Hand-over note, visit to a builder of sputter and implant tools

They need an 8 inch cryopump with its own controller, to hold each process chamber at high vacuum around the clock. We expect 1,200 a year. They pay for uptime, so this is a premium product.

**Fit.** The pump hangs from a gate valve: CF200, bore 200 mm, 24 tapped M8 holes on a 231.8 mm circle. Only 260 mm is free below the valve's face. Sideways there is 700 x 480 mm, with an aisle at one end. Two people lift it, so 35 kg at most.

**Connections.**
- Helium from their compressor: 20 bar supply, 7 bar return, 1/2 inch self-sealing couplings. The circuit can reach 28 bar, and they want twice that to yield.
- KF25 rough vacuum line, nitrogen at 4 bar and air at 5 bar in 6 mm hose.
- 200 to 230 V mains, RS-485 to the tool.

**Performance.**
- 3,500 l/s for water vapour and 1,000 l/s for argon; hydrogen must be held too.
- On command the pump clears itself of captured gas. Its cold surfaces must be at 310 K within 45 minutes.
- The released gas can contain hydrogen. It must leave diluted, by a 12 mm exhaust hose, and start to escape before the pump is 0.25 bar above ambient.

**Upkeep.** Three years of continuous running between overhauls. The moving parts must come out without opening the vacuum side.

**The maker.** A vacuum equipment shop that machines and welds. It has no deep-drawing press, and any moulding tool has to pay for itself at this volume.

The designer's answer:

**260 mm under the valve**

A cryopump freezes gas on cold metal, so I need a refrigerator, cold surfaces and a vessel round both. At high vacuum hydrogen won't freeze out at any temperature I can reach, so it needs charcoal at 10 to 20 K. Water freezes below about 100 K. That means two cold stages, fed by the helium the customer already has.

The first choice is where the refrigerator goes. In line with the inlet, the drive case, valve plate and first cylinder alone take 315 mm, before any cold surface. Only 260 mm is free. So the refrigerator enters from the side, at right angles to the inlet. The vessel's floor then lies 222 mm below the flange face, and the hose fitting behind it reaches 232 mm. The controller goes beyond the drive, at the aisle end.

This costs something at the flange. The neck that admits the refrigerator stands 18.5 mm behind it and hides four of the 24 holes. Twenty bolts go in from the pump's side; the installer fits studs and nuts in the other four.

**Catching water first, hydrogen last**

The vessel is 206 mm outside with a 2 mm wall. Inside hangs a copper radiation shield of 196 mm, 3 mm clear all round, bolted to the first stage. Its mouth of 296 cm² could take at most 296 x 14.7 = 4,350 l/s of water, so 3,500 l/s needs 80% capture. Five 45 degree cones and a centre cup cover the middle of the mouth. Each cone overlaps the next by 5 mm seen along the axis, and argon passes through the 8 mm slots between them. A closed plate would catch water as well but stop the argon.

Behind them sits the second-stage array. Whole discs can't be threaded over a refrigerator that comes in from the side, so I use twelve half discs on two brackets, brought in through the inlet on either side of the cold finger. Argon freezes on their bare rims. Charcoal lies on their flats, shaded by the disc above.

The shield and both arrays are OFHC copper, nickel plated, and the shield is black inside. The main bolted joints on the stages have indium foil, with conical spring washers to keep them tight as it creeps.

**A thin cylinder between 28 bar and 80 K**

The first cylinder has a 54 mm bore. Its wall carries pressure and also leaks heat. At 1 mm, hoop stress is 2.8 x 27.5 / 1 = 77 MPa against 170 MPa yield for 304L, a margin of 2.2. Over the 91 mm of thin tube below the station it conducts about 5 W. A 2 mm wall would double that leak, so I stay at 1 mm. The second cylinder, bore 24 and wall 0.8, sees 43 MPa.

With a 24 mm stroke the first stage sweeps 44 cm³. At a 13 bar swing and 72 strokes a minute that is 69 W of ideal cooling, against about 12 W of radiation into the mouth plus the 5 W of conduction. The losses in between have to be measured.

**114 million strokes without oil**

Three years at 72 a minute is 114 million strokes, in dry helium. Gas pressure could drive the displacers without a crank, but then bumpers would take every end of stroke. I use a crank of 12 mm throw with a roller in a slotted yoke, which leaves 1 mm free at each end. Pressure on the 10 mm rod gives 78 mm² x 1.3 MPa = 101 N. I allow 200 N with friction, or 2.4 N·m at the crank, and buy a 4.5 N·m stepper motor in a sealed housing. The yoke is case-hardened and ground, and runs in polyimide bushes.

For the valves, a rotating disc has fewer pieces. But a 30 mm disc held shut by 13 bar presses with 920 N and rubs all the time. Two poppets on rockers touch their seats once a stroke. Each eccentric has 1.5 mm throw, the rocker multiplies it by 32/17, and 1 mm is lash. That gives 1.8 mm of lift for about 139 degrees. The eccentrics are opposed, so some 41 degrees separate the two openings.

**Letting the gas out again**

To regenerate, the motor stops, nitrogen flows into the shield and one sheathed heater with two elements warms both stages: 4.2 A and 2.1 A at 24 V, or 100 W and 50 W. The first stage has about 3 kg of copper at some 75 kJ/kg, so 100 W alone needs around 38 minutes. The nitrogen, at room temperature, helps at first.

The relief valve's spring gives 3.2 N on a 16 mm seal line, so it opens at about 0.16 bar and is fully open near 0.2 bar. A hood over it mixes in nitrogen from a second valve. In a power cut the pump warms by itself and gives off its hydrogen, so this valve is a type that opens without current, though its coil then draws 6 W whenever the pump runs. From 4 bar its 1.2 mm orifice passes up to 1.13 mm² x 0.2 l/s x 5 bar absolute = 1.1 l/s, for as long as the mains is off and the tool's nitrogen on. A burst disc on the purge port backs it up, with its own passage to the vessel. It would blow undiluted gas into the room, so it needs a pipe to a safe exhaust, which isn't in the model yet.

**What the shop can make at 1,200 a year**

Without a drawing press, the vessel and shield are spun in three stages with anneals, which asks for one wall thickness and round corners. The cones are spun too. Vacuum flanges, ports and the relief valve's body, poppet and cap are turned from 304L, with seal faces and bores cut in one holding where possible. The crankcase and valve plate are machined from aluminium. The half discs, 14,400 a year, justify a small forming tool. The controller's chassis is bent sheet and its case a sawn extrusion. Four PC-ABS covers are moulded, with draft and an even 3 mm wall; these are the only moulds.

I buy the motor, bearings, seals, roughing valve, nitrogen valves, gauge, heater, couplings and the 24 V 350 W supply.

**Order of building**

The cold finger is welded and brazed, with heater and feedthrough in its flange, and the vessel welded; both are leak tested. Heater clamps and sensors go on the finger. The vessel, with the shield lying in it, passes over the finger: the 96 mm first station fits through the 104 mm neck. Neck and shield are bolted up, then the arrays go in through the inlet. The drive is built on its own, slid into the cylinders and held by four M6 screws. Helium lines, gas valves, controller and covers follow.

**Check against the brief**

- Room: met. 232 of 260 mm below the valve face, 628 x 432 of 700 x 480 mm sideways.
- Mass: met, 29 of 35 kg.
- Flange (24 holes on 231.8 mm), helium (1/2 inch self-sealing), KF25, nitrogen and air (6 mm hose) and exhaust (12 mm) connections: met. Mains: not shown until the bought supply is specified for 200 to 230 V. RS-485: to be tested with the tool.
- Twice 28 bar to yield: to be tested. By calculation the first cylinder's wall has a margin of 2.2. The M6 drive screws carry 2.6 kN each, 129 MPa against 450. The cylinders' flat ends and the bought motor's housing need a pressure test.
- 3,500 l/s water and 1,000 l/s argon: to be tested. Hydrogen capture: to be tested.
- Clearing itself on command: to be tested with the controller's software.
- 310 K in 45 minutes: to be tested, since the heaters alone leave little in hand.
- Relief before 0.25 bar: not yet shown with 6 m of exhaust hose. The valve opens at 0.16 bar above the pressure in the hood, where 1.1 l/s of nitrogen through an 8 mm bore adds about 0.011 bar per metre: 0.16 + 6 x 0.011 = 0.23 bar. The spring's tolerance, the elbow and a sticking seal have to be added; if they take more than the 0.02 bar left, the spring must be softer or the hose shorter. A longer hose has to be tested. Dilution: to be tested, in a power cut too, when up to 1.1 l/s of nitrogen flows into the hood, but only while the tool's supply holds. Without it hydrogen leaves undiluted, so the customer has to be asked whether it holds then; if not, the hood needs a reserve of nitrogen.
- Three years between overhauls: to be tested.
- Drive out with the vacuum side closed: met. The covers, controller case, helium lines and cables to the vacuum side come off first, and the displacers need about 300 mm of free aisle. The self-sealing couplings keep helium in the drive, which at 28 bar pushes on its screws with 4 x 2.6 = 10.4 kN. So supply line, crankcase and cylinder each have a bleed valve: on the aisle side of the supply elbow, on top of the crankcase and on the aisle side of the valve plate. Once the covers are off, all three are opened before any screw of the drive or its lines is loosened, and they stay open.
- Cost: not costed. Whether the four moulds pay for themselves at 1,200 a year stays open until they are quoted against bent sheet.

Some weak spots remain. The epoxy under the charcoal must stay below 330 K, so the pump can't be baked, and the controller has to cut the heaters only a little above 310 K. The relief seal catches dust from the arrays and has to be wiped in service. How often has to be found out: if it is within the three years, the valve must get a dust screen. The guide that keeps the yoke from turning is set by hand on a 0.1 mm feeler.

design.py (build123d, millimetres) builds the pieces and their assembly, and ends with product, the parts list, where each made piece names the folder of its shop programs. Part 1 of 3:

FILE: design.py
"""Right-angle 8 inch cryopump: two-stage Gifford-McMahon cold head, regeneration valves and controller."""
from collections import namedtuple
from math import atan2, cos, degrees, radians, sin, tan

from build123d import *


Round = namedtuple("Round", "start outside inside", defaults=[()])  # steps up z: (diameter, length) or (diameter, length, end diameter)
Holes = namedtuple("Holes", "kind d depth places along", defaults=[(0, 0, -1)])  # kind: drill, flat, ream, bore or tap
Thread = namedtuple("Thread", "male d pitch start end")
UP, DOWN, LEFT, RIGHT, FRONT, BACK = (0, 0, 1), (0, 0, -1), (-1, 0, 0), (1, 0, 0), (0, -1, 0), (0, 1, 0)
ON_FLOOR = (Align.CENTER, Align.CENTER, Align.MIN)
PIPE_8, PIPE_4, PIPE_38 = 9.73, 13.16, 16.66  # R1/8, R1/4 and R3/8 pipe threads, which taper and seal on PTFE tape: drawn parallel
PITCH = {3: 0.5, 4: 0.7, 5: 0.8, 6: 1, 8: 1.25, 20: 1.5, PIPE_8: 0.907, PIPE_4: 1.337, PIPE_38: 1.337}


def polar(r, angle, z=0):
    return (r * cos(radians(angle)), r * sin(radians(angle)), z)


def circle_of(d, count, z=0, start=0):
    return [polar(d / 2, start + 360 * k / count, z) for k in range(count)]


def grid(xs, ys, zs):
    return [(x, y, z) for x in xs for y in ys for z in zs]


def kf_back(flange_d, tube_d):
    """Height of the 15 degree back of a KF flange."""
    return (flange_d - tube_d) / 2 * tan(radians(15))


# Levels along the cold finger, which stands on the z axis
CASE_H, MOTOR_Z, PLATE_Z, HEAD_Z, NECK_Z, ROUGH_Z, INLET_Z = 89, 150, 197, 233, 251, 319, 501
POT = Pos(0, 0, INLET_Z) * Rot(90, 0, 0)  # vessel frame: z toward the inlet, -y down the neck

# Vessel
VESSEL_R, VESSEL_WALL, VESSEL_FLOOR, INLET_FACE = 103, 2, -125, 97
CROWN_R, KNUCKLE_R, CROWN_ANGLE = 140, 30, 25
CF_D, CF_T, CF_CIRCLE, CF_WALL, CF_KNIFE, CF_FLANK, CF_SOCKET = 254, 24.5, 231.8, 222.2, 216.9, 20, 18  # CF200 flange; on a tapped mate, the four holes over the neck take studs and nuts
VESSEL_RIM, VESSEL_BORE = INLET_FACE - CF_T + CF_SOCKET, 2 * (VESSEL_R - VESSEL_WALL)
INLET_FLANGE = Round(-CF_T, [(CF_D - 2, 1, CF_D), (CF_D, CF_T - 2), (CF_D, 1, CF_D - 2)], [(2 * VESSEL_R + 0.2, CF_SOCKET), (VESSEL_BORE, CF_T - CF_SOCKET)])
KNIFE_RECESS = [(100, 0), (100, -1.2), (CF_KNIFE / 2 - 0.2, -1.2), (CF_KNIFE / 2, -0.65), (CF_WALL / 2, -0.65 - (CF_WALL - CF_KNIFE) / 2 * tan(radians(CF_FLANK))), (CF_WALL / 2, 0)]
INLET_HOLES = [Holes("drill", 8.4, CF_T, circle_of(CF_CIRCLE, 24, 0, -7.5))]
CAP_T, CAP_BORE, CAP_HOLE, CAP_PLACES = 3, 201, 9, INLET_HOLES[0].places[::6]
NECK_D, NECK_BORE, NECK_SEAT = 108, 104, 5
NECK_RISE = INLET_Z - NECK_Z - NECK_SEAT
FLANGE_D, NECK_FLANGE_T, NECK_SCREWS = 150, 15, circle_of(134, 16, 0, 11.25)
NECK_FLANGE = Round(-NECK_FLANGE_T, [(FLANGE_D - 1, 0.5, FLANGE_D), (FLANGE_D, 14), (FLANGE_D, 0.5, FLANGE_D - 1)],
                    [(112, 2.3), (NECK_BORE, NECK_SEAT - 2.3), (NECK_D + 0.2, NECK_FLANGE_T - NECK_SEAT)])  # O-ring seat, lip, socket
NECK_HOLES = [Holes("drill", 6.6, NECK_FLANGE_T, NECK_SCREWS)]
BLOCK, BLOCK_Y, BLOCK_SCREWS = (54, 18, 12), 66, NECK_SCREWS[3:5]  # nameplate block
BLOCK_HOLES = [Holes("drill", 6.6, BLOCK[2], [(x, y - BLOCK_Y, BLOCK[2]) for x, y, _ in BLOCK_SCREWS])]

# Roughing line: KF16 to the valve
ROUGH_D, ROUGH_WALL, ROUGH_BEND, ROUGH_X, ROUGH_FACE = 19.05, 1.6, 30, 177, 370
KF_WEB, KF_RECESS, KF_RIM = 3.9, 2.5, 3
ROUGH_COLLAR = Round(NECK_BORE / 2 - 2, [(27, 4), (27, 1.5, 24), (24, 2.5, 22), (22, 6), (22, 1, 20.5)], [(16, 6), (19.1, 9)])  # flared port on the neck
ROUGH_PATH = [(ROUGH_COLLAR.start + ROUGH_COLLAR.inside[0][1], 0, 0), (ROUGH_X, 0, 0), (ROUGH_X, 0, ROUGH_FACE - KF_RECESS - ROUGH_Z)]
NECK_PORT = [Holes("flat", 27.1, 5, [(NECK_D / 2, 0, ROUGH_Z - NECK_Z - NECK_SEAT)], LEFT)]
ROUGH_FLANGE = Round(0, [(30, KF_RIM), (30, kf_back(30, 21), 21)], [(17.2, KF_RECESS), (19.1, KF_RIM + kf_back(30, 21) - KF_RECESS)])

RELIEF_X, RELIEF_STUB, RELIEF_SEAT, RELIEF_CONE, RELIEF_BACK, RELIEF_FACE, RELIEF_LIFT = 84, 14, 18, 5.5, 25, 42, 3
RELIEF = Pos(RELIEF_X, 0, ROUGH_Z) * Rot(-90, 0, 0)
ROUGH_TEE = [Holes("drill", RELIEF_STUB + 0.1, 7, [(RELIEF_X, ROUGH_D / 2, 0)], FRONT)]
RELIEF_BODY = Round(5.5, [(RELIEF_STUB, 10.5), (53, 10), (44, 13 - kf_back(55, 44)), (44, kf_back(55, 44), 55), (55, KF_RIM)],
                    [(11, 12.5), (11, RELIEF_CONE, 22), (26.5, 7), (28, 9), (41.2, KF_RECESS)])  # throat, cone seat, chamber, thread, recess
RELIEF_BODY_THREAD = Thread(False, 28, 1.5, RELIEF_FACE - KF_RECESS, RELIEF_FACE - KF_RECESS - 9)
RELIEF_POPPET = Round(0, [(10.8, 1.6, 14), (14, 0.2), (12, 2.6), (19.8, 1.1, 22), (22, 1.5), (8, 13), (4.9, 19)])  # nose that keeps the O-ring on, groove, disc, stop, stem
RELIEF_CAP = Round(-8, [(26, 1, 28), (28, 4), (25.8, 3), (34, 6.5), (9, 11)], [(22, 9.5), (5, 16)])  # with the long guide for the stem
RELIEF_CAP_THREAD = Thread(True, 28, 1.5, -8, -3)
RELIEF_VENTS = [Holes("drill", 5, 5, circle_of(16, 6, 6.5))]
RELIEF_SPRING = dict(wire=0.6, outer=10, active_coils=6, free_length=30, fitted_length=16)
HOOD_Y, HOOD_H, HOOD_D, HOOD_PORT = RELIEF_FACE + KF_WEB, 36, 44, 20
HOOD = Round(0, [(55, KF_RIM), (55, kf_back(55, HOOD_D), HOOD_D), (HOOD_D, 30 - kf_back(55, HOOD_D)), (HOOD_D, 3, 38)], [(41.2, KF_RECESS), (38, 7.5), (24, 17), (PIPE_4, 9)])
HOOD_THREAD = Thread(False, PIPE_4, PITCH[PIPE_4], HOOD_H, HOOD_H - 9)
HOOD_HOLES = [Holes("tap", PIPE_8, 12, [(HOOD_D / 2, 0, HOOD_PORT)], LEFT)]

# Purge port, radial to the vessel; z counts from the vessel's axis
PURGE_ANGLE, PURGE_LEVEL, PURGE_FACE, PURGE_END, GAUGE_AT, ELBOW_AT = -45, 40, 169, 201, 148, 184
PURGE = Pos(0, -PURGE_LEVEL, INLET_Z) * Rot(0, 90 - PURGE_ANGLE, 0)
PURGE_SCREWS = circle_of(35, 4, PURGE_FACE + 5, 45)
PURGE_PORT = Round(VESSEL_BORE / 2, [(17, 24), (33, 1, 35), (35, 32), (42, 11)], [(14, 56), (21, 10.1), (27.6, 1.9)])  # the stub passes between two of the flange's bolts
PURGE_PORT_HOLES = [Holes("tap", 3, 6.5, [(x, y, PURGE_FACE) for x, y, _ in PURGE_SCREWS]), Holes("tap", PIPE_8, 14, [(17.5, 0, GAUGE_AT)], LEFT)]
PURGE_HEAD = Round(PURGE_FACE - 5, [(20.9, 5), (42, 5), (26, 27)], [(6.4, 6), (4.5, 16), (0, 4.4), (15.3, 2.1), (PIPE_38, 8.5)])
PURGE_HEAD_THREAD = Thread(False, PIPE_38, PITCH[PIPE_38], PURGE_END, PURGE_END - 8.5)
PURGE_HEAD_HOLES = [Holes("drill", 3.4, 5, PURGE_SCREWS), Holes("tap", PIPE_8, 7, [(0, 13, ELBOW_AT)], FRONT), Holes("drill", 4, 12, [(0, 13, ELBOW_AT)], FRONT),
                    Holes("drill", 5.5, 27.5, [polar(6.75, a, PURGE_HEAD.start) for a in range(180, 361, 60)], UP)]  # the burst disc's own way to the vessel, round the purge tube
PURGE_TUBE = (6.35, 0.9, 85)  # diameter, wall, length; it ends inside the shield
PURGE_VALVE_Y, PURGE_VALVE_TILT = 55, -70

# Cold finger
BORE_1, BORE_2, STEP_Z, PLATE_D = 54, 24, 399, 140
HEATER_D, HEATER_X, HEATER_BEND, FEEDTHROUGH_Y = 6, -42, 13, 14
DRIVE_SCREWS = [polar(61, a) for a in (67.5, 112.5, 247.5, 292.5)]
CYLINDER_FLANGE = Round(-2, [(FLANGE_D, 13), (FLANGE_D - 1.5, 1), (FLANGE_D, 5.5), (FLANGE_D, 0.5, FLANGE_D - 1), (NECK_BORE - 0.1, 4), (66, 4)], [(PLATE_D + 0.1, 2), (60, 26)])
CYLINDER_FLANGE_HOLES = [Holes("tap", 6, 12, [(x, y, NECK_Z - HEAD_Z) for x, y, _ in NECK_SCREWS]), Holes("drill", 6.1, 22, [(HEATER_X, 0, 22)]),
                         Holes("drill", 9.6, 22, [(HEATER_X, FEEDTHROUGH_Y, 22)]), Holes("tap", 6, 11, DRIVE_SCREWS, UP)]
FIRST_CYLINDER = Round(0, [(59.95, 32), (56, 139)], [(58, 5, BORE_1), (BORE_1, 161), (28, 5)])
SECOND_CYLINDER = Round(0, [(27.95, 10), (25.6, 123)], [(26, 3, BORE_2), (BORE_2, 127), (0, 3)])
FOIL, CLAMP_NIP = 0.2, 0.1  # indium, and how far the clamps squeeze it on the heater
HEATER_BED, CLAMP_GROOVE = HEATER_D / 2, (HEATER_D + 2 * FOIL, HEATER_D - CLAMP_NIP)
STATION_Z, STATION_D, STATION_H, STATION_FLAT = 376, 96, 40, HEATER_X + HEATER_BED
CLAMP, CLAMP_SEAT, CLAMP_SCREWS, CLAMP_LEVEL, DIODE_1_Y, DIODE_2 = (30, 32, 9), 4.5, grid([-10, 10], [-8, 8], [0]), 16.5, -22, (-11, -21)
FIRST_STATION = Round(-20, [(64, 20), (STATION_D, STATION_H)], [(56.1, 60)])
SHIELD_SCREWS = [polar(41, a) for a in (60, 120, 240, 300)]
FIRST_STATION_HOLES = [Holes("tap", 4, 22, [(x, y, STATION_H) for x, y, _ in SHIELD_SCREWS]),
                       Holes("tap", 3, 8, [(STATION_FLAT, y, CLAMP_LEVEL + z) for y, z, _ in [*CLAMP_SCREWS, (DIODE_1_Y, 0, 0)]], RIGHT)]
TIP_BLOCK = (34, 40, 54)
TIP_FACE, ARRAY_SCREWS = TIP_BLOCK[1] / 2, grid([-10, 10], [-18, 18], [0])
SLEEVE, SLEEVE_SEAT = (30, 1, 42), 3
SECOND_STATION_HOLES = [Holes("bore", 25.7, TIP_BLOCK[2], [(0, 0, -TIP_BLOCK[2] / 2)], UP), Holes("flat", 30.1, SLEEVE_SEAT, [(0, 0, -TIP_BLOCK[2] / 2)], UP),
                        Holes("tap", 3, 8, [(x, -TIP_FACE, z) for x, z, _ in ARRAY_SCREWS], BACK),
                        Holes("tap", 3, 8, [(x, TIP_FACE, z) for x, z, _ in CLAMP_SCREWS], FRONT), Holes("tap", 3, 7, [(DIODE_2[0], TIP_FACE, DIODE_2[1])], FRONT)]
CLAMP_HOLES = [Holes("drill", 3.4, CLAMP[2], CLAMP_SCREWS, UP), Holes("flat", 7.5, CLAMP[2] - CLAMP_SEAT, [(x, y, CLAMP[2]) for x, y, _ in CLAMP_SCREWS])]
HEATER_PATH = [(HEATER_X, 0, -11), (HEATER_X, 0, 186), (0, TIP_FACE + HEATER_BED, 212), (0, TIP_FACE + HEATER_BED, 288)]

# Shield and arrays, in the vessel frame
SHIELD_R, SHIELD_WALL, SHIELD_RIM, SHIELD_HOLE, SHIELD_NOTCH = 98, 1, 90, 68, (50, 36)
RING_TOP, RING_H = 426, 23
SHIELD_RING = Round(-RING_H, [(STATION_D, RING_H - 1), (STATION_D, 1, STATION_D - 2)], [(SHIELD_HOLE, RING_H)])
RING_HOLES = [Holes("drill", 4.5, RING_H, SHIELD_SCREWS)]
VESSEL_PORT = [Holes("drill", 17.1, 4, [polar(VESSEL_R, PURGE_ANGLE, PURGE_LEVEL)], polar(-1, PURGE_ANGLE))]
SHIELD_PORT = [Holes("drill", 10, 3, [polar(SHIELD_R, PURGE_ANGLE, PURGE_LEVEL)], polar(-1, PURGE_ANGLE))]
ARRAY_T, DISH_BEND = 0.8, 2.5
LOUVRE_RADII, LOUVRE_TOP, LOUVRE_DROP, LOUVRE_LIP = [14 + 12.5 * k for k in range(5)], 88, 16, 1.5
ROD_D, ROD_LENGTH, ROD_FLAT, ROD_END, ROD_CIRCLE, ROD_TIP = 5.5, 95.5, 2.5, 10, 182, 0.5
ROD_ANGLES, ROD_LEVEL = range(45, 360, 90), -5  # spokes, under the louvres' top
ROD_HOLES = [Holes("drill", 3.4, ROD_FLAT, [(ROD_CIRCLE / 2, 0, ROD_FLAT / 2)])]
CENTRE_CUP = Round(-LOUVRE_DROP, [(24, LOUVRE_DROP)], [(0, 1.5), (22, LOUVRE_DROP - 1.5)])
CUP_HOLES = [Holes("drill", ROD_D + 0.1, 24, [polar(12, a, ROD_LEVEL)], polar(-1, a)) for a in ROD_ANGLES[:2]]
LUG = 10
LUG_HOLES = [Holes("tap", 3, LUG, [(0, 0, 0)])]
DISC_R, DISC_DROP, TOP_DISC_DROP, DISC_LEVELS = 56, 11, 6, [6 - 16 * k for k in range(6)]
BRACKET_T, BRACKET_X, BRACKET_END, TAB_W, RIVET_Y, RIVET_DROP = 1.5, 20.5, -88, 50, (-15, 15), 7
BRACKET_TOP = TIP_FACE + FOIL + BRACKET_T
BRACKET_HOLES = [Holes("drill", 3.4, BRACKET_T, [(x, y, BRACKET_TOP) for x, y, _ in ARRAY_SCREWS[2:]]),
                 Holes("drill", 2.6, BRACKET_T, grid([BRACKET_X], RIVET_Y, [z - RIVET_DROP for z in DISC_LEVELS]), LEFT)]
TAB_HOLES = [Holes("drill", 2.6, ARRAY_T, grid([BRACKET_X], RIVET_Y, [-RIVET_DROP]), RIGHT)]
TOP_DISC_HOLES = [Holes("drill", 3.4, ARRAY_T, ARRAY_SCREWS)]

# Drive; the crank stands 40 degrees before the cold end, with both valves shut
THROW, CRANK_ANGLE, CAM_THROW, SHAFT_D, KEY, KEYWAY_W, KEYWAY_TO = 12, 50, 1.5, 12, 4, 4.02, 7.8
PIN_Y, LIFT, _ = polar(THROW, CRANK_ANGLE)
SHAFT = Pos(0, 0, MOTOR_Z) * Location(Plane.YZ)  # z along the motor shaft
DRIVE_BEARING, CAM_BEARING = (8, 12.5, 22, 7), (25, 28.8, 37, 7)  # 608 and 6805: bore, inner ring, outside, width
EXHAUST_X, INLET_X, VALVE_Y = 13.5, 33.5, 15
VALVE_XS = (EXHAUST_X, INLET_X)
WEB_D, WEB_FROM, WEB_T, PIN_SEAT, CAM_SEAT, CRANK_SCREW, ECCENTRIC_SCREW = 37, 5.5, 4, 8.005, 25.01, 20, 27
CRANK_PIN = Round(-6, [(PIN_SEAT, 1.6), (7.6, 0.9), (PIN_SEAT, 7), (11, 2)])
CRANK_CAM = Round(WEB_FROM + WEB_T, [(28, 0.5), (CAM_SEAT, 7), (24, 6.5)])
CRANK_HOLES = [Holes("tap", 4, 7, [(0, 12, CRANK_SCREW)], FRONT)]
ECCENTRIC = Round(23.5, [(28, 6.5), (CAM_SEAT, 7)])
ECCENTRIC_HOLES = [Holes("ream", SHAFT_D, 13.5, [(-CAM_THROW, 0, 37)]), Holes("tap", 4, 9, [(-CAM_THROW, 14, ECCENTRIC_SCREW)], FRONT), Holes("tap", 4, 10.5, [(14, 0, ECCENTRIC_SCREW)], LEFT)]
YOKE, YOKE_SLOT, ROD_FIT = (60, 38, 10), (49, 22.05), 9.96
DRIVE_ROD = Round(YOKE[1] / 2, [(ROD_FIT, 77.5), (ROD_FIT, 1.5, 9)])
GUIDE_ROD = Round(-YOKE[1] / 2 - 38, [(9, 1.5, ROD_FIT), (ROD_FIT, 36.5)])
BUSH_L, BUSH_SEAT = 12, 26.5
BUSH = Round(0, [(16.04, BUSH_L - 1), (16.04, 1, 15.4)], [(10.05, BUSH_L)])  # the bore closes to 10 as it is pressed in
CRANKCASE, CRANKCASE_X, WELL_D, WELL_DEPTH, NOSE_D = (92, 100, PLATE_Z - CASE_H), 8, 76, 80, 50
MOTOR_X, MOTOR_L, MOTOR_FLANGE, RETURN_Z = CRANKCASE_X + CRANKCASE[0] / 2, 106, 10, 174
GROOVE_W, GROOVE_DEPTH, WELL_RING, MOTOR_RING, HEAD_RING = 3.4, 1.9, 80, 56, 62  # face grooves for 2.5 cord, and their bores
PLATE_SCREWS, PLATE_SEAT = grid([CRANKCASE_X - 38, CRANKCASE_X + 38], [-33, 33], [0]), 9
PLATE_DOWELS, DOWEL_DEPTH = [(CRANKCASE_X - 26 * s, 43 * s, 0) for s in (-1, 1)], 10  # they line up the yoke's two bushes
YOKE_GUIDE, YOKE_PLAY, GUIDE_SCREWS = (15, YOKE[0], 40), 0.1, grid([-12.5], [-20, 20], [0])  # two pads behind the yoke keep it from turning
GUIDE_HOLES = [Holes("drill", 4.5, YOKE_GUIDE[2], GUIDE_SCREWS, UP)]
MOTOR_SCREWS = grid([-42, 42], [-28, 28], [0])
CHASSIS_SCREWS, BULKHEAD_SCREWS = grid([-28, 20], [-40, 40], [0]), grid([2], [-40, 40], [0])
COVER_SCREW_X, COVER_SCREW_Z, CAP_SCREW_Z = 7, 176, 83
BLEED_Z = 152  # bleed valve on the crankcase's front
CATCH_POST, CATCH_RIB, CATCH_PITCH = 15, (16, 1.4), 10.4  # two slotted ribs in the head cover slide over the washer of a rear post
CATCH_Y = CRANKCASE[1] / 2 + CATCH_POST
RAIL_T, RAIL_H, RAIL_FROM, RAIL_Z, RAIL_XS = 8, 20, 2, 101, (11, 46)  # two rails carry the controller
RAIL_Y = (CRANKCASE[1] + RAIL_T) / 2
CRANKCASE_HOLES = [Holes("flat", WELL_D, WELL_DEPTH, [(CRANKCASE_X, 0, CRANKCASE[2])]), Holes("tap", 8, 15, [(x, y, CRANKCASE[2]) for x, y, _ in PLATE_SCREWS]),
                   Holes("ream", 4.98, DOWEL_DEPTH, [(x, y, CRANKCASE[2]) for x, y, _ in PLATE_DOWELS]),
                   Holes("bore", 16, BUSH_SEAT, [(0, 0, 0)], UP), Holes("drill", 11, CRANKCASE[2] - WELL_DEPTH, [(0, 0, 0)], UP),
                   Holes("flat", 25.4, 1.5, [(0, 0, 0)], UP), Holes("tap", 20, 10.5, [(0, 0, 0)], UP),
                   Holes("tap", 5, 12, CHASSIS_SCREWS + BULKHEAD_SCREWS, UP), Holes("bore", NOSE_D, 18, [(MOTOR_X, 0, MOTOR_Z - CASE_H)], LEFT),
                   Holes("tap", 6, 12, [(MOTOR_X, y, MOTOR_Z - CASE_H + z) for y, z, _ in MOTOR_SCREWS], LEFT)]
CRANKCASE_TAPS = [Holes("tap", 4, 11, [(x, y, CRANKCASE[2] - WELL_DEPTH) for x, y, _ in GUIDE_SCREWS]),
                  *[Holes(kind, d, depth, [(CRANKCASE_X, -CRANKCASE[1] / 2, BLEED_Z - CASE_H)], BACK) for kind, d, depth in (("tap", PIPE_8, 7), ("drill", 4, 13))],
                  *[Holes("tap", 4, 7, [(COVER_SCREW_X, s * CRANKCASE[1] / 2, COVER_SCREW_Z - CASE_H)], (0, -s, 0)) for s in (-1, 1)],
                  *[Holes("tap", 6, 14, grid(RAIL_XS, [s * CRANKCASE[1] / 2], [RAIL_Z - CASE_H]), (0, -s, 0)) for s in (-1, 1)]]
GUIDE_PLUG = Round(-13, [(20, 9), (30, 4), (17.8, 3), (20, 5), (20, 1, 18), (15.8, 5.3)], [(0, 3), (12, 24.3)])  # its nose shuts the lower bush in
PLUG_THREAD, PLUG_FLATS, PLUG_HEAD = Thread(True, 20, 1.5, 9, 3), 17, 8
PLATE_T, PLATE_FLAT, SUPPLY_Z, TUBE_PITCH, PLATE_NOTCH = HEAD_Z - PLATE_Z, 62, 221, 25, (-36.5, -10, 24)
VALVES, EXHAUST_NOTCH, TRANSFER = grid(VALVE_XS, [VALVE_Y], [0]), (EXHAUST_X, VALVE_Y + 11, 0), (26, 8.8)
LEAD_INS, LEAD_ANGLE = [(18, 1.5), (13, 12)], 30  # diameter and level of the cones that lead the O-rings into the valve bores
POST_X = sum(VALVE_XS) / 2
ROCKER_SCREWS = [*grid([POST_X], [-3, 26], [0]), (-14, 0, 0)]
SAFETY_ANGLE, SAFETY_LEVEL, SAFETY_R = 210, 14, 22  # port that relieves helium shut in a warming cylinder
SAFETY_PORT = [Holes(kind, d, depth, [polar(PLATE_D / 2 + 1, SAFETY_ANGLE, SAFETY_LEVEL)], polar(-1, SAFETY_ANGLE)) for kind, d, depth in (("tap", PIPE_8, 10), ("drill", 5, PLATE_D / 2 - SAFETY_R + 4))]
BLEED_PORT = [Holes(kind, d, depth, [polar(53, SAFETY_ANGLE)], UP) for kind, d, depth in (("tap", PIPE_8, 7), ("drill", 4, SAFETY_LEVEL))]  # bleeds the cylinder through the same passage, beside the crankcase
PLATE_HOLES = [Holes("drill", 10.5, PLATE_T, [(0, 0, PLATE_T)]), Holes("flat", 22, 9, [(0, 0, PLATE_T)]),  # rod, and room for the displacer's collar
               *[Holes(*size, [(x, y, PLATE_T) for x, y, _ in PLATE_SCREWS]) for size in (("drill", 9, PLATE_T), ("flat", 14, PLATE_SEAT))],
               Holes("drill", 6.6, PLATE_T, [(x, y, PLATE_T) for x, y, _ in DRIVE_SCREWS]), Holes("ream", 5.03, 8, PLATE_DOWELS, UP),
               Holes("drill", 5, 28, [(*TRANSFER, PLATE_T)]), Holes("drill", 5, 4, [(EXHAUST_X, VALVE_Y, PLATE_T)]),  # inlet to cylinder, cylinder to exhaust
               Holes("drill", 4, PLATE_T - SAFETY_LEVEL, [polar(SAFETY_R, SAFETY_ANGLE, PLATE_T)]),
               Holes("flat", 8, 12, [EXHAUST_NOTCH], UP), Holes("bore", 16, 16, [(0, 0, 0)], UP), Holes("flat", 19, 1.5, VALVES, UP), Holes("bore", 17, 12, VALVES, UP), Holes("bore", 12, 32, VALVES, UP),
               Holes("tap", 4, 10, ROCKER_SCREWS, UP), Holes("drill", 7, PLATE_FLAT - INLET_X, [(PLATE_FLAT, VALVE_Y, SUPPLY_Z - PLATE_Z)], LEFT),
               Holes("tap", 4, 10, grid([PLATE_FLAT], [VALVE_Y - TUBE_PITCH / 2, VALVE_Y + TUBE_PITCH / 2], [SUPPLY_Z - PLATE_Z]), LEFT)]
VALVE_BODY = Round(-5.5, [(9, 5.5), (18.8, 1.5), (16.95, 1.5), (14.6, 2), (16.95, 2), (11.95, 7), (9.6, 2), (11.95, 2)], [(6, 11.5), (6, 1, 6.8), (6.8, 11)])  # its collar is clamped from below by the rocker bracket
VALVE_PORTS = [Holes("drill", 4, 12, [(0, 6, 9.5)], FRONT)]
VALVE_STEM = Round(-9, [(3, 1.5, 5.95), (5.95, 8.5), (3.5, 2), (5.95, 2), (4, 13), (9, 2), (5.5, 3)])  # stem with its O-ring groove, neck, poppet, spring spigot
VALVE_SPRING = dict(wire=0.9, outer=8, active_coils=5, free_length=16, fitted_length=12)
LASH, VALVE_LIFT, PIVOT_Y, ROCKER_T, ROCKER_HUB, ROCKER_PAD = 1, 2.3, -17, 6, 6, 1
PIVOT_Z = PLATE_Z + VALVE_STEM.start - LASH - ROCKER_PAD
HEEL = MOTOR_Z + CAM_BEARING[2] / 2 - PIVOT_Z
ROCKER_OUTLINE = [(-7, -4), (10, HEEL), (24, HEEL), (38, -6), (38, ROCKER_PAD), (14, ROCKER_PAD), (4, ROCKER_HUB), (-7, ROCKER_HUB)]  # off its cam it hangs with its tail on the bracket
ROCKER_HOLES = [Holes("ream", 7, ROCKER_T, [(0, 0, ROCKER_T / 2)])]
RETAINER_T, RETAINER_OUTLINE, POST = 4, [(7, -24), (35, -24), (41, -15), (41, 17), (25, 33), (7, 33), (-19, 6), (-19, -6)], (13.6, 10, 16)  # holds in valves and upper bush
RETAINER_HOLES = [Holes("drill", 4.5, RETAINER_T, ROCKER_SCREWS), Holes("drill", 9.5, RETAINER_T, VALVES), Holes("drill", 8, RETAINER_T, [EXHAUST_NOTCH]), Holes("drill", 11, RETAINER_T, [(0, 0, 0)]),
                  Holes("ream", 5, POST[0], [(POST_X + POST[0] / 2, PIVOT_Y, PIVOT_Z - PLATE_Z)], LEFT)]
ROCKER_PIN = Round(8, [(4.96, 1.55), (4, 0.75), (4.96, 26.3), (8, 1.5)])

# Displacers; z counts from the cap's face
DISPLACER_Z, WRIST_Z, DOWEL_Z = HEAD_Z + 1 + THROW + LIFT, -4.5, 132
DISPLACER_CAP = Round(-9, [(20, 9), (53.6, 6), (48, 6), (41.8, 3), (44, 6), (44, 1, 42)], [(10.1, 12), (0, 17), (38, 2)])
CAP_THREAD, SHELL_THREAD = Thread(True, 44, 1.5, 22, 15), Thread(False, 44, 1.5, 12, 24)
DISPLACER_CAP_HOLES = [Holes("drill", 5, 20, circle_of(30, 4, 20, 45)), Holes("ream", 4, 20, [(0, 10, WRIST_Z)], FRONT)]
YOKE_HOLES = [Holes("drill", 4.1, 10, [(0, 5, DISPLACER_Z + WRIST_Z - MOTOR_Z - LIFT)], FRONT)]
FIRST_DISPLACER = Round(12, [(53.8, 101), (53, 27)], [(44, 12), (42.5, 90), (36, 7), (12, 19)])  # thread, regenerator, plenum, socket
FIRST_DISPLACER_HOLES = [*[Holes("drill", 4, 10, [polar(26.5, a, 117.5)], polar(-1, a)) for a in range(0, 360, 60)], Holes("ream", 5, 53, [(0, 26.5, DOWEL_Z)], FRONT)]
FIRST_SEAL = Round(6.05, [(BORE_1, 5.9)], [(51.1, 5.9)])
TRUNNION = Round(124, [(11.9, 17), (20, 9), (23.6, 21), (19, 4), (16.6, 2), (18, 6.3), (18, 0.7, 16.6)], [(0, 18), (5, 40), (14, 2)])  # waisted at its ports, with a plenum under the porous disc
TRUNNION_THREAD, TIP_THREAD = Thread(True, 18, 1, 184, 177), Thread(False, 18, 1, 175, 186)
TRUNNION_HOLES = [Holes("drill", 5.1, 12, [(0, 6, DOWEL_Z)], FRONT), Holes("drill", 4, 24, [(0, 12, 146)], FRONT)]
SECOND_SEAL = Round(171.05, [(BORE_2, 3.9)], [(20.8, 3.9)])  # a piston ring that seals both ways, drawn without its step cut
SECOND_DISPLACER = Round(175, [(23.85, 85), (23, 9.5)], [(18, 11), (17, 76), (12, 5), (0, 2.5)])
SECOND_DISPLACER_HOLES = [Holes("drill", 3, 24, [polar(12, a, 264.5)], polar(-1, a)) for a in (0, 90)]

# Helium lines: 1/2 inch tube and self-sealing couplings
HELIUM_D, HELIUM_WALL, HELIUM_BEND, COUPLING_X, SUPPLY_Y, ADAPTER_Z = 12.7, 2.1, 32, 250, 55, 246
TUBE_FLANGE, TUBE_SEAT = (36, 18, 8), 4
TUBE_FLANGE_HOLES = [Holes("drill", 9, 8, [(0, 0, 8)]), Holes("flat", 12.8, 8 - TUBE_SEAT, [(0, 0, 8)]),
                     Holes("drill", 4.5, 8, circle_of(TUBE_PITCH, 2, 8)), Holes("flat", 14.5, 1.5, [(0, 0, 0)], UP)]
SUPPLY_COLLAR, COLLAR_X = Round(0, [(15.9, 10), (15.9, 6, 14)], [(8.5, 6), (12.8, 10)]), COUPLING_X - 6  # weld socket between tube and elbow
SUPPLY_PATH = [(PLATE_FLAT + TUBE_SEAT, VALVE_Y, 0), (100, VALVE_Y, 0), (148, SUPPLY_Y, 0), (COLLAR_X - SUPPLY_COLLAR.inside[0][1], SUPPLY_Y, 0)]
RETURN_PATH = [(MOTOR_X + MOTOR_L + TUBE_SEAT, 0, 0), (COUPLING_X, 0, 0), (COUPLING_X, 0, ADAPTER_Z - 6 - RETURN_Z)]
NIPPLE, NIPPLE_THREAD, ELBOW_RISE = [(13.8, 3), (16, 7), (16, 1, 14)], Thread(True, 16, 1.5, 11, 3), 11
RETURN_ADAPTER = Round(-12, [(17, 4), (20, 8), *NIPPLE], [(12.8, 6), (9, 17)])
SUPPLY_ELBOW = Round(-27, [(18, 1, 20), (20, 26), *NIPPLE], [(0, 7), (9, 31)])
SUPPLY_ELBOW_HOLES = [Holes("flat", 16, 4, [(-10, 0, -ELBOW_RISE)], RIGHT), Holes("drill", 8, 10, [(-10, 0, -ELBOW_RISE)], RIGHT),
                      Holes("tap", PIPE_8, 7, [(0, 0, SUPPLY_ELBOW.start)], UP)]  # for the bleed valve

# Controller and covers
HALF, LEFT_X, SEAM_X, END_X, WALL, SHEET, GAP, DRAFT = 75, -125, 15, 261, 3, 2, 0.2, tan(radians(0.6))
INNER, COVER_TOP, LINE_Z = HALF - WALL, HEAD_Z + CYLINDER_FLANGE.start - GAP, 104
PORTS = [(y, z) for y in (-68.5, 68.5) for z in (6.5, 66)]  # screw ports of the case
CASE_HOLES = [Holes("tap", 3, 10, [(x, y, z) for y, z in PORTS], way) for x, way in ((0, RIGHT), (END_X - SEAM_X, LEFT))]
EAR_END, EAR_H, EAR_HOLE_X, EAR_HOLE_D = 305, 50, 284, 28
EAR_Z = CASE_H + EAR_H / 2
EAR_NUTS = grid([299], [INNER], [EAR_Z - 17, EAR_Z + 17])
NOSE_Z, NOSE_ANGLE, NOSE_L, SCOOP, COLLAR = 143, 20, 58, [(191, 180), (184, 204)], (36, 212)
NOSE = Pos(END_X, 0, NOSE_Z) * Rot(0, NOSE_ANGLE, 0)  # on the sloping end of the motor covers
NOSE_TAB, NOSE_SCREWS = (22, 32), grid([-13], [-9, 9], [(HALF - 6) * DRAFT])
RIB, RIB_XS = (1.8, RAIL_H - 2), (80, 150, 220)  # ribs by which the motor covers bear on the rails
SUPPLY_X, BOARD_X, BOARD, STANDOFF = 134, 147, (100, 130, 2), 40  # the board leaves the supply's fan free
DECK_Z, LOOM_X, LOOM_HOLE, LAP, LAP_Z = CASE_H - SHEET, 88, 20, (12, 2, 56), 140
TOP_SLOPE = degrees(atan2(COLLAR[1] - SCOOP[1][1], SCOOP[1][0] - COLLAR[0]))
LOOM = Pos(COLLAR[0], 0, COLLAR[1]) * Rot(0, TOP_SLOPE, 0) * Pos(LOOM_X - COLLAR[0], 0, (HALF - LOOM_HOLE / 4) * DRAFT)  # grommet between the motor covers
SUPPLY_SCREWS, BOARD_SCREWS = grid([SUPPLY_X - 75, SUPPLY_X + 75], [-25, 25], [0]), grid([-43, 43], [-61, 61], [0])
PANEL_SCREWS = grid([END_X + SHEET], [-RAIL_Y, RAIL_Y], [RAIL_Z])
RAIL_HOLES = [Holes("drill", 6.6, RAIL_T, grid(RAIL_XS, [RAIL_T / 2], [0]), FRONT), Holes("tap", 4, 10, [(END_X - SHEET, 0, 0)], LEFT)]
SOCKET_Z, MAINS_Y, EARTH_Y, NETWORK_Y = 30, -35, 0, 35
PANEL_VENTS, CAP_VENTS = [((0, 118), 11, 18), ((32, 64), 7, 32)], ((0, 57), 13, 36)  # air comes in clear of the mains terminals and leaves by the end cap
TONGUE_X, TONGUE_HALF, TIE_X, TIE_YS = -64, 50, -50, (-27, -9, 9, 27)  # chassis under the crankcase, with its tie slots


def outline(start, steps):
    """Corners (diameter, z) of a row of steps."""
    points = []
    for d, length, *taper in steps:
        points += [p for p in ((d, start), (taper[0] if taper else d, start + length)) if p not in points[-1:]]
        start += length
    return points


def revolved(points):
    with BuildPart() as body:
        with BuildSketch(Plane.XZ):
            Polygon(*points, align=None)
        revolve(axis=Axis.Z)
    return body.part


def turned(shape):
    outside = [(d / 2, z) for d, z in outline(shape.start, shape.outside)]
    inside = [(d / 2, z) for d, z in outline(shape.start, shape.inside)] or [(0, shape.start), (0, outside[-1][1])]
    return revolved(outside + inside[::-1])


def drill(table):
    """Cuts a table of holes in the part being built; a tap drill runs three pitches past its thread."""
    for row in table:
        with Locations(*[Plane(p, z_dir=row.along).location for p in row.places]):
            Cylinder(row.d / 2, row.depth, align=ON_FLOOR, mode=Mode.SUBTRACT)
            if row.kind == "tap":
                Cylinder(round(row.d - PITCH[row.d], 1) / 2, row.depth + 3 * PITCH[row.d], align=ON_FLOOR, mode=Mode.SUBTRACT)


def drilled(body, table=()):
    with BuildPart() as piece:
        add(body)
        drill(table)
    return piece.part


def tube(d, wall, length):
    return turned(Round(0, [(d, length)], [(d - 2 * wall, length)]))


def bent_tube(points, bend, d, wall=None):
    with BuildPart() as pipe:
        with BuildLine() as path:
            FilletPolyline(*points, radius=bend)
        with BuildSketch(Plane(points[0], z_dir=Vector(points[1]) - Vector(points[0]))):
            Circle(d / 2)
            if wall:
                Circle(d / 2 - wall, mode=Mode.SUBTRACT)
        sweep(path=path.wire())
    return pipe.part


def fold(plane, points, width, t=SHEET):
    """A bend of inside radius t with its two legs: three points of the middle line, on a plane half way across."""
    with BuildPart() as strip:
        with BuildSketch(plane):
            with BuildLine():
                FilletPolyline(*points, radius=1.5 * t)
            trace(line_width=t)
        extrude(amount=width / 2, both=True)
    return strip.part


def face_groove(bore):
    return turned(Round(-GROOVE_DEPTH, [(bore + 2 * GROOVE_W, GROOVE_DEPTH)], [(bore, GROOVE_DEPTH)]))


# Vacuum vessel
def pot_line(inset, rim):
    """Meridian of the dished pot, inset from the vessel's outside."""
    flat = VESSEL_R - KNUCKLE_R - (CROWN_R - KNUCKLE_R) * sin(radians(CROWN_ANGLE))
    with BuildLine() as line:
        floor = Line((0, VESSEL_FLOOR + inset), (flat, VESSEL_FLOOR + inset))
        crown = JernArc(floor @ 1, floor % 1, CROWN_R - inset, CROWN_ANGLE)
        knuckle = JernArc(crown @ 1, crown % 1, KNUCKLE_R - inset, 90 - CROWN_ANGLE)
        Line(knuckle @ 1, (VESSEL_R - inset, rim))
    return line.wire()


def pot(r, wall, rim):
    with BuildPart() as shell:
        with BuildSketch(Plane.XZ):
            with BuildLine():
                add([pot_line(VESSEL_R - r, rim), pot_line(VESSEL_R - r + wall, rim)])
                Line((r, rim), (r - wall, rim))
                Line((0, VESSEL_FLOOR + VESSEL_R - r), (0, VESSEL_FLOOR + VESSEL_R - r + wall))
            make_face()
        revolve(axis=Axis.Z)
    return shell.part


def make_vessel():
    with BuildPart() as vessel:
        add(pot(VESSEL_R, VESSEL_WALL, VESSEL_RIM))
        with BuildSketch(Plane.XZ):
            Circle(NECK_BORE / 2)
        extrude(amount=VESSEL_R + 1, mode=Mode.SUBTRACT)
        drill(VESSEL_PORT)
    return vessel.part


def make_inlet_flange():
    with BuildPart() as flange:
        add(turned(INLET_FLANGE))
        with BuildSketch(Plane.XZ):
            Polygon(*KNIFE_RECESS, align=None)
        revolve(axis=Axis.Z, mode=Mode.SUBTRACT)
        drill(INLET_HOLES)
    return flange.part


def make_flange_cap():
    with BuildPart() as cap:
        with BuildSketch():
            Circle(CF_D / 2)
            Circle(CAP_BORE / 2, mode=Mode.SUBTRACT)
            with Locations(*CAP_PLACES):
                Circle(CAP_HOLE / 2, mode=Mode.SUBTRACT)
        extrude(amount=CAP_T)
    return cap.part


def make_neck():
    with BuildPart() as neck:
        add(tube(NECK_D, (NECK_D - NECK_BORE) / 2, NECK_RISE))
        with Locations((0, 0, NECK_RISE)):
            Cylinder(VESSEL_R, 2 * NECK_D, rotation=(90, 0, 0), mode=Mode.SUBTRACT)
        drill(NECK_PORT)
    return neck.part


def make_neck_flange():
    return drilled(turned(NECK_FLANGE), NECK_HOLES)


def make_nameplate_block():
    with BuildPart() as block:
        Box(*BLOCK, align=ON_FLOOR)
        fillet(block.edges().filter_by(Axis.Z), 1)
        drill(BLOCK_HOLES)
    return block.part


def make_roughing_collar():
    return turned(ROUGH_COLLAR)


def make_roughing_tube():
    return drilled(bent_tube(ROUGH_PATH, ROUGH_BEND, ROUGH_D, ROUGH_WALL), ROUGH_TEE)


def make_roughing_flange():
    return turned(ROUGH_FLANGE)


def make_relief_body():
    return turned(RELIEF_BODY)


def make_relief_poppet():
    return turned(RELIEF_POPPET)


def make_relief_spring():
    return tube(RELIEF_SPRING["outer"], RELIEF_SPRING["wire"], RELIEF_SPRING["fitted_length"])


def make_relief_cap():
    return drilled(turned(RELIEF_CAP), RELIEF_VENTS)


def make_exhaust_hood():
    return drilled(turned(HOOD), HOOD_HOLES)


def make_purge_port():
    return drilled(turned(PURGE_PORT), PURGE_PORT_HOLES)


def make_purge_head():
    return drilled(turned(PURGE_HEAD), PURGE_HEAD_HOLES)


def make_purge_tube():
    return tube(*PURGE_TUBE)


# Cold finger
def make_cylinder_flange():
    return drilled(turned(CYLINDER_FLANGE), CYLINDER_FLANGE_HOLES)


def make_first_cylinder():
    return turned(FIRST_CYLINDER)


def make_second_cylinder():
    return turned(SECOND_CYLINDER)


def make_first_station():
    with BuildPart() as station:
        add(turned(FIRST_STATION))
        drill(FIRST_STATION_HOLES)
        with Locations((0, 0, INLET_Z - STATION_Z)):  # saddle for the shield
            Cylinder(SHIELD_R + FOIL, 2 * STATION_D, rotation=(90, 0, 0), mode=Mode.SUBTRACT)
        split(bisect_by=Plane.YZ.offset(STATION_FLAT))
    return station.part


def make_second_station():
    with BuildPart() as station:
        Box(*TIP_BLOCK)
        drill(SECOND_STATION_HOLES)
    return station.part


def make_cylinder_shield():
    return tube(*SLEEVE)


def make_heater_clamp():
    with BuildPart() as clamp:
        Box(*CLAMP, align=ON_FLOOR)
        with BuildSketch(Plane.XZ):
            SlotOverall(2 * CLAMP_GROOVE[1], CLAMP_GROOVE[0], rotation=90)
        extrude(amount=CLAMP[1], both=True, mode=Mode.SUBTRACT)
        drill(CLAMP_HOLES)
    return clamp.part


# Shield and arrays
def shield_opening():
    """Way in for the second stage, with a notch for heater and leads, and the four screw holes."""
    with BuildSketch() as opening:
        Circle(SHIELD_HOLE / 2)
        RectangleRounded(*SHIELD_NOTCH, 6, align=(Align.MAX, Align.CENTER))
        with Locations(*SHIELD_SCREWS):
            Circle(2.5)
    return opening.sketch


def make_radiation_shield():
    with BuildPart() as shield:
        add(pot(SHIELD_R, SHIELD_WALL, SHIELD_RIM))
        with BuildSketch(Plane.XZ):
            add(shield_opening())
        extrude(amount=VESSEL_R, mode=Mode.SUBTRACT)
        drill(SHIELD_PORT)
    return shield.part


def make_shield_ring():
    with BuildPart() as ring:
        add(turned(SHIELD_RING))
        drill(RING_HOLES)
        with Locations((0, 0, INLET_Z - RING_TOP)):
            Cylinder(SHIELD_R - SHIELD_WALL, 2 * STATION_D, rotation=(90, 0, 0), mode=Mode.INTERSECT)
        Box(STATION_D, SHIELD_NOTCH[1], 2 * RING_H, align=(Align.MAX, Align.CENTER, Align.CENTER), mode=Mode.SUBTRACT)
    return ring.part


def dish_form(r, drop, inset=0):
    """A flat top of radius r at z = 0 that falls away at 45 degrees; inset gives the form under a sheet."""
    corner = r - inset * tan(radians(22.5))
    with BuildPart() as form:
        with BuildSketch(Plane.XZ) as section:
            Polygon((0, -drop), (corner + drop - inset, -drop), (corner, -inset), (0, -inset), align=None)
            fillet(section.vertices().sort_by_distance((corner, -inset))[0], DISH_BEND - inset)
        revolve(axis=Axis.Z)
    return form.part


def dish(r, drop):
    with BuildPart() as sheet:
        add(dish_form(r, drop + 1))
        add(dish_form(r, drop + 1, ARRAY_T), mode=Mode.SUBTRACT)
        add(revolved([(r + drop - 2, -drop - 2), (r + drop + 2, -drop - 2), (r + drop + 2, -drop + 2)]), mode=Mode.SUBTRACT)  # square rim
    return sheet.part


def rod_holes(r):
    return [Holes("drill", ROD_D + 0.1, 10, [polar(r + 10, a, ROD_LEVEL)], polar(-1, a)) for a in ROD_ANGLES]


def louvre(r):
    return drilled(dish(r, LOUVRE_DROP), [Holes("drill", 2 * (r - LOUVRE_LIP), LOUVRE_DROP, [(0, 0, 0)]), *rod_holes(r)])


def make_louvre_a():
    return louvre(LOUVRE_RADII[0])


def make_louvre_b():
    return louvre(LOUVRE_RADII[1])


def make_louvre_c():
    return louvre(LOUVRE_RADII[2])


def make_louvre_d():
    return louvre(LOUVRE_RADII[3])


def make_louvre_e():
    return louvre(LOUVRE_RADII[4])


def make_centre_cup():
    return drilled(turned(CENTRE_CUP), CUP_HOLES)


def make_array_rod():
    with BuildPart() as rod:
        with BuildSketch(Plane.YZ.offset(ROD_TIP)):
            Circle(ROD_D / 2)
        extrude(amount=ROD_LENGTH - ROD_TIP)
        for side in (-45, 45):  # mitres, where the four rods meet
            split(bisect_by=Plane((0, 0, 0), z_dir=polar(1, side)))
        with Locations(*grid([ROD_LENGTH], [0], [-ROD_FLAT, ROD_FLAT])):
            Box(2 * ROD_END, 2 * ROD_D, ROD_FLAT, mode=Mode.SUBTRACT)
        drill(ROD_HOLES)
    return rod.part


def make_array_lug():
    with BuildPart() as lug:
        with BuildSketch():
            with Locations((LUG / 2, 0)):
                Rectangle(2 * LUG, LUG)
            with Locations((-ROD_CIRCLE / 2, 0)):
                Circle(SHIELD_R - SHIELD_WALL, mode=Mode.INTERSECT)
        extrude(amount=-LUG)
        drill(LUG_HOLES)
    return lug.part


def make_array_bracket():
    x, z = BRACKET_X - BRACKET_T / 2, BRACKET_TOP - BRACKET_T / 2
    return drilled(fold(Plane.XZ, [(1, z), (x, z), (x, BRACKET_END)], TIP_BLOCK[2], BRACKET_T), BRACKET_HOLES)


def make_half_disc():
    edge, x = BRACKET_X + 3, BRACKET_X + ARRAY_T / 2
    with BuildPart() as disc:
        add(dish(DISC_R, DISC_DROP))
        Cylinder(DISC_R + DISC_DROP - 1, 3 * DISC_DROP, mode=Mode.INTERSECT)
        split(bisect_by=Plane.YZ.offset(edge))
        add(fold(Plane.XZ, [(edge, -ARRAY_T / 2), (x, -ARRAY_T / 2), (x, -DISC_DROP)], TAB_W, ARRAY_T))
        drill(TAB_HOLES)
    return disc.part


def make_top_disc():
    return drilled(dish(DISC_R, TOP_DISC_DROP), TOP_DISC_HOLES)


# Drive
def make_crankcase():
    with BuildPart() as case:
        with Locations((CRANKCASE_X, 0, 0)):
            Box(*CRANKCASE, align=ON_FLOOR)
        drill(CRANKCASE_HOLES + CRANKCASE_TAPS)
        with Locations((CRANKCASE_X, 0, CRANKCASE[2])):
            add(face_groove(WELL_RING), mode=Mode.SUBTRACT)
        with Locations(Pos(MOTOR_X, 0, MOTOR_Z - CASE_H) * Rot(0, 90, 0)):
            add(face_groove(MOTOR_RING), mode=Mode.SUBTRACT)
    return case.part


def make_guide_plug():
    with BuildPart() as plug:
        add(turned(GUIDE_PLUG))
        with BuildSketch(Plane.XY.offset(GUIDE_PLUG.start)):
            Circle(PLUG_FLATS)
            RegularPolygon(PLUG_FLATS / 2, 6, major_radius=False, mode=Mode.SUBTRACT)
        extrude(amount=PLUG_HEAD, mode=Mode.SUBTRACT)
    return plug.part


def make_bush():
    return turned(BUSH)


def make_yoke():
    with BuildPart() as yoke:
        with BuildSketch(Plane.YZ):
            RectangleRounded(*YOKE[:2], 12)
            SlotOverall(*YOKE_SLOT, mode=Mode.SUBTRACT)
        extrude(amount=YOKE[2] / 2, both=True)
        add([turned(DRIVE_ROD), turned(GUIDE_ROD)])
        drill(YOKE_HOLES)
    return yoke.part


def make_yoke_guide():
    with BuildPart() as guide:
        with BuildSketch():
            with Locations((-YOKE[2] / 2 - YOKE_PLAY, 0)):
                Rectangle(*YOKE_GUIDE[:2], align=(Align.MAX, Align.CENTER))
            with Locations((CRANKCASE_X, 0)):
                Circle(WELL_D / 2 - 0.5, mode=Mode.INTERSECT)
            RectangleRounded(14, 40, 6, mode=Mode.SUBTRACT)  # room for the crank pin
        extrude(amount=YOKE_GUIDE[2])
        drill(GUIDE_HOLES)
    return guide.part


def make_crank():
    with BuildPart() as crank:
        add(turned(Round(WEB_FROM, [(WEB_D, WEB_T)])))
        with Locations((PIN_Y, LIFT)):
            add(turned(CRANK_PIN))
        with Locations((-CAM_THROW, 0)):  # exhaust eccentric
            add(turned(CRANK_CAM))
        Hole(SHAFT_D / 2)
        drill(CRANK_HOLES)
        Box(KEYWAY_TO, KEYWAY_W, 100, align=(Align.MAX, Align.CENTER, Align.CENTER), mode=Mode.SUBTRACT)
    return crank.part


def make_eccentric():
    with BuildPart() as eccentric:
        add(turned(ECCENTRIC))
        drill(ECCENTRIC_HOLES)
        with Locations((-CAM_THROW, 0)):
            Box(KEYWAY_TO, KEYWAY_W, 100, align=(Align.MAX, Align.CENTER, Align.CENTER), mode=Mode.SUBTRACT)
    return eccentric.part


def make_valve_plate():
    x, y0, y1 = PLATE_NOTCH
    with BuildPart() as plate:
        with BuildSketch():
            Circle(PLATE_D / 2)
            split(bisect_by=Plane.YZ.offset(PLATE_FLAT), keep=Keep.BOTTOM)
            with Locations((x, y0)):  # way out for the heater and diode leads
                RectangleRounded(PLATE_D / 2, y1 - y0, 9, align=(Align.MAX, Align.MIN), mode=Mode.SUBTRACT)
        extrude(amount=PLATE_T)
        drill(PLATE_HOLES + SAFETY_PORT + BLEED_PORT)
        for d, z in LEAD_INS:
            with Locations(*grid(VALVE_XS, [VALVE_Y], [z])):
                Cone(d / 2, 0, d / 2 / tan(radians(LEAD_ANGLE)), align=ON_FLOOR, mode=Mode.SUBTRACT)
        with Locations((0, 0, PLATE_T)):
            add(face_groove(HEAD_RING), mode=Mode.SUBTRACT)
    return plate.part


def make_valve_body():
    return drilled(turned(VALVE_BODY), VALVE_PORTS)


def make_valve_stem():
    return turned(VALVE_STEM)


def make_valve_spring():
    return tube(VALVE_SPRING["outer"], VALVE_SPRING["wire"], VALVE_SPRING["fitted_length"])


def make_rocker():
    with BuildPart() as rocker:
        with BuildSketch() as side:
            Polygon(*ROCKER_OUTLINE, align=None)
            fillet(side.vertices(), 2)
        extrude(amount=ROCKER_T / 2, both=True)
        drill(ROCKER_HOLES)
    return rocker.part


def make_rocker_bracket():
    with BuildPart() as bracket:
        with BuildSketch():
            Polygon(*RETAINER_OUTLINE, align=None)
        extrude(amount=-RETAINER_T)
        with Locations((POST_X, PIVOT_Y, -POST[2])):
            Box(*POST, align=ON_FLOOR)
        drill(RETAINER_HOLES)
    return bracket.part


def make_rocker_pin():
    return turned(ROCKER_PIN)


# Displacers
def make_displacer_cap():
    return drilled(turned(DISPLACER_CAP), DISPLACER_CAP_HOLES)


def make_first_displacer():
    return drilled(turned(FIRST_DISPLACER), FIRST_DISPLACER_HOLES)


def make_trunnion():
    return drilled(turned(TRUNNION), TRUNNION_HOLES)


def make_second_displacer():
    return drilled(turned(SECOND_DISPLACER), SECOND_DISPLACER_HOLES)


# Helium lines
def make_supply_tube():
    return bent_tube(SUPPLY_PATH, HELIUM_BEND, HELIUM_D, HELIUM_WALL)


def make_return_tube():
    return bent_tube(RETURN_PATH, HELIUM_BEND, HELIUM_D, HELIUM_WALL)


def make_tube_flange():
    with BuildPart() as flange:
        with BuildSketch():
            SlotOverall(*TUBE_FLANGE[:2])
        extrude(amount=TUBE_FLANGE[2])
        drill(TUBE_FLANGE_HOLES)
    return flange.part


def make_supply_collar():
    return turned(SUPPLY_COLLAR)


def make_supply_elbow():
    return drilled(turned(SUPPLY_ELBOW), SUPPLY_ELBOW_HOLES)


def make_return_adapter():
    return turned(RETURN_ADAPTER)

# Controller
def make_chassis():
    x = END_X - SHEET / 2
    with BuildPart() as chassis:
        add(fold(Plane.XZ, [(SEAM_X + 0.5, -SHEET / 2), (x, -SHEET / 2), (x, 18)], 2 * INNER - 10))
        add(fold(Plane.XZ, [(TONGUE_X + 6, -SHEET / 2), (TONGUE_X, -SHEET / 2), (TONGUE_X, 10)], 2 * TONGUE_HALF))  # round lip for the harnesses
        with BuildSketch():
            with Locations((TONGUE_X + 5, 0)):
                Rectangle(100, 2 * TONGUE_HALF, align=(Align.MIN, Align.CENTER))
            with Locations(*[(TIE_X, y + s * 3.5) for y in TIE_YS for s in (-1, 1)]):
                SlotOverall(8, 3, mode=Mode.SUBTRACT)
        extrude(amount=-SHEET)
        drill([Holes("drill", 32, SHEET, [(0, 0, 0)]), Holes("drill", 5.5, SHEET, CHASSIS_SCREWS + BULKHEAD_SCREWS), Holes("drill", 4.5, SHEET, SUPPLY_SCREWS),
               Holes("drill", 3.4, SHEET, [(BOARD_X + x, y, 0) for x, y, _ in BOARD_SCREWS]),
               Holes("drill", 5, SHEET, [(END_X, y, z - CASE_H) for _, y, z in PANEL_SCREWS], LEFT)])
    return chassis.part


def make_rail():
    with BuildPart() as rail:
        with BuildSketch(Plane.YZ.offset(RAIL_FROM)):
            Rectangle(RAIL_T, RAIL_H)
        extrude(amount=END_X - SHEET - RAIL_FROM)
        drill(RAIL_HOLES)
    return rail.part


TAB_Y = INNER - 0.1
CAP_NUT_HOLES = [Holes("drill", 4.2, SHEET, [(COVER_SCREW_X, s * TAB_Y, CAP_SCREW_Z)], (0, -s, 0)) for s in (-1, 1)]


def bulkhead_blank():
    x, side, top = SEAM_X - SHEET / 2, TAB_Y - SHEET / 2, DECK_Z - SHEET / 2
    with BuildPart() as wall:
        with BuildSketch(Plane.YZ.offset(SEAM_X)):
            Polygon((0, 3.3), (71.7, 3.3), (71.7, 72), (66, 72), (66, 88), (60, 88), (60, 80), (30, 80), (30, 12), (0, 12), align=None)
            mirror(about=Plane.YZ)
        extrude(amount=SHEET, dir=LEFT)
        for s, (_, y, _) in zip((-1, 1), BULKHEAD_SCREWS):
            add(fold(Plane.XZ.offset(-y), [(x, 78), (x, top), (-6, top)], 18))
            add(fold(Plane.XY.offset(CAP_SCREW_Z - 1), [(x, s * 64), (x, s * side), (0, s * side)], 12))
        drill([Holes("drill", 3.4, SHEET, [(SEAM_X, y, z) for y, z in PORTS], LEFT), Holes("drill", 5.5, SHEET, [(x, y, DECK_Z) for x, y, _ in BULKHEAD_SCREWS])])
    return wall.part


def make_bulkhead():
    return drilled(bulkhead_blank(), CAP_NUT_HOLES)


TAB_TOP = (HALF - NOSE_TAB[1] / 2) * DRAFT - WALL
NOSE_WAY = tuple(-Plane(NOSE).z_dir)
NOSE_NUT_HOLES = [Holes("drill", 4.2, SHEET, [tuple((NOSE * Pos(x, y, TAB_TOP)).position) for x, y, _ in NOSE_SCREWS], NOSE_WAY)]


def vents(middle, count, length):
    with BuildSketch() as row:
        with Locations(middle), GridLocations(8, 0, count, 1):
            SlotOverall(length, 3, rotation=90)
    return row.sketch
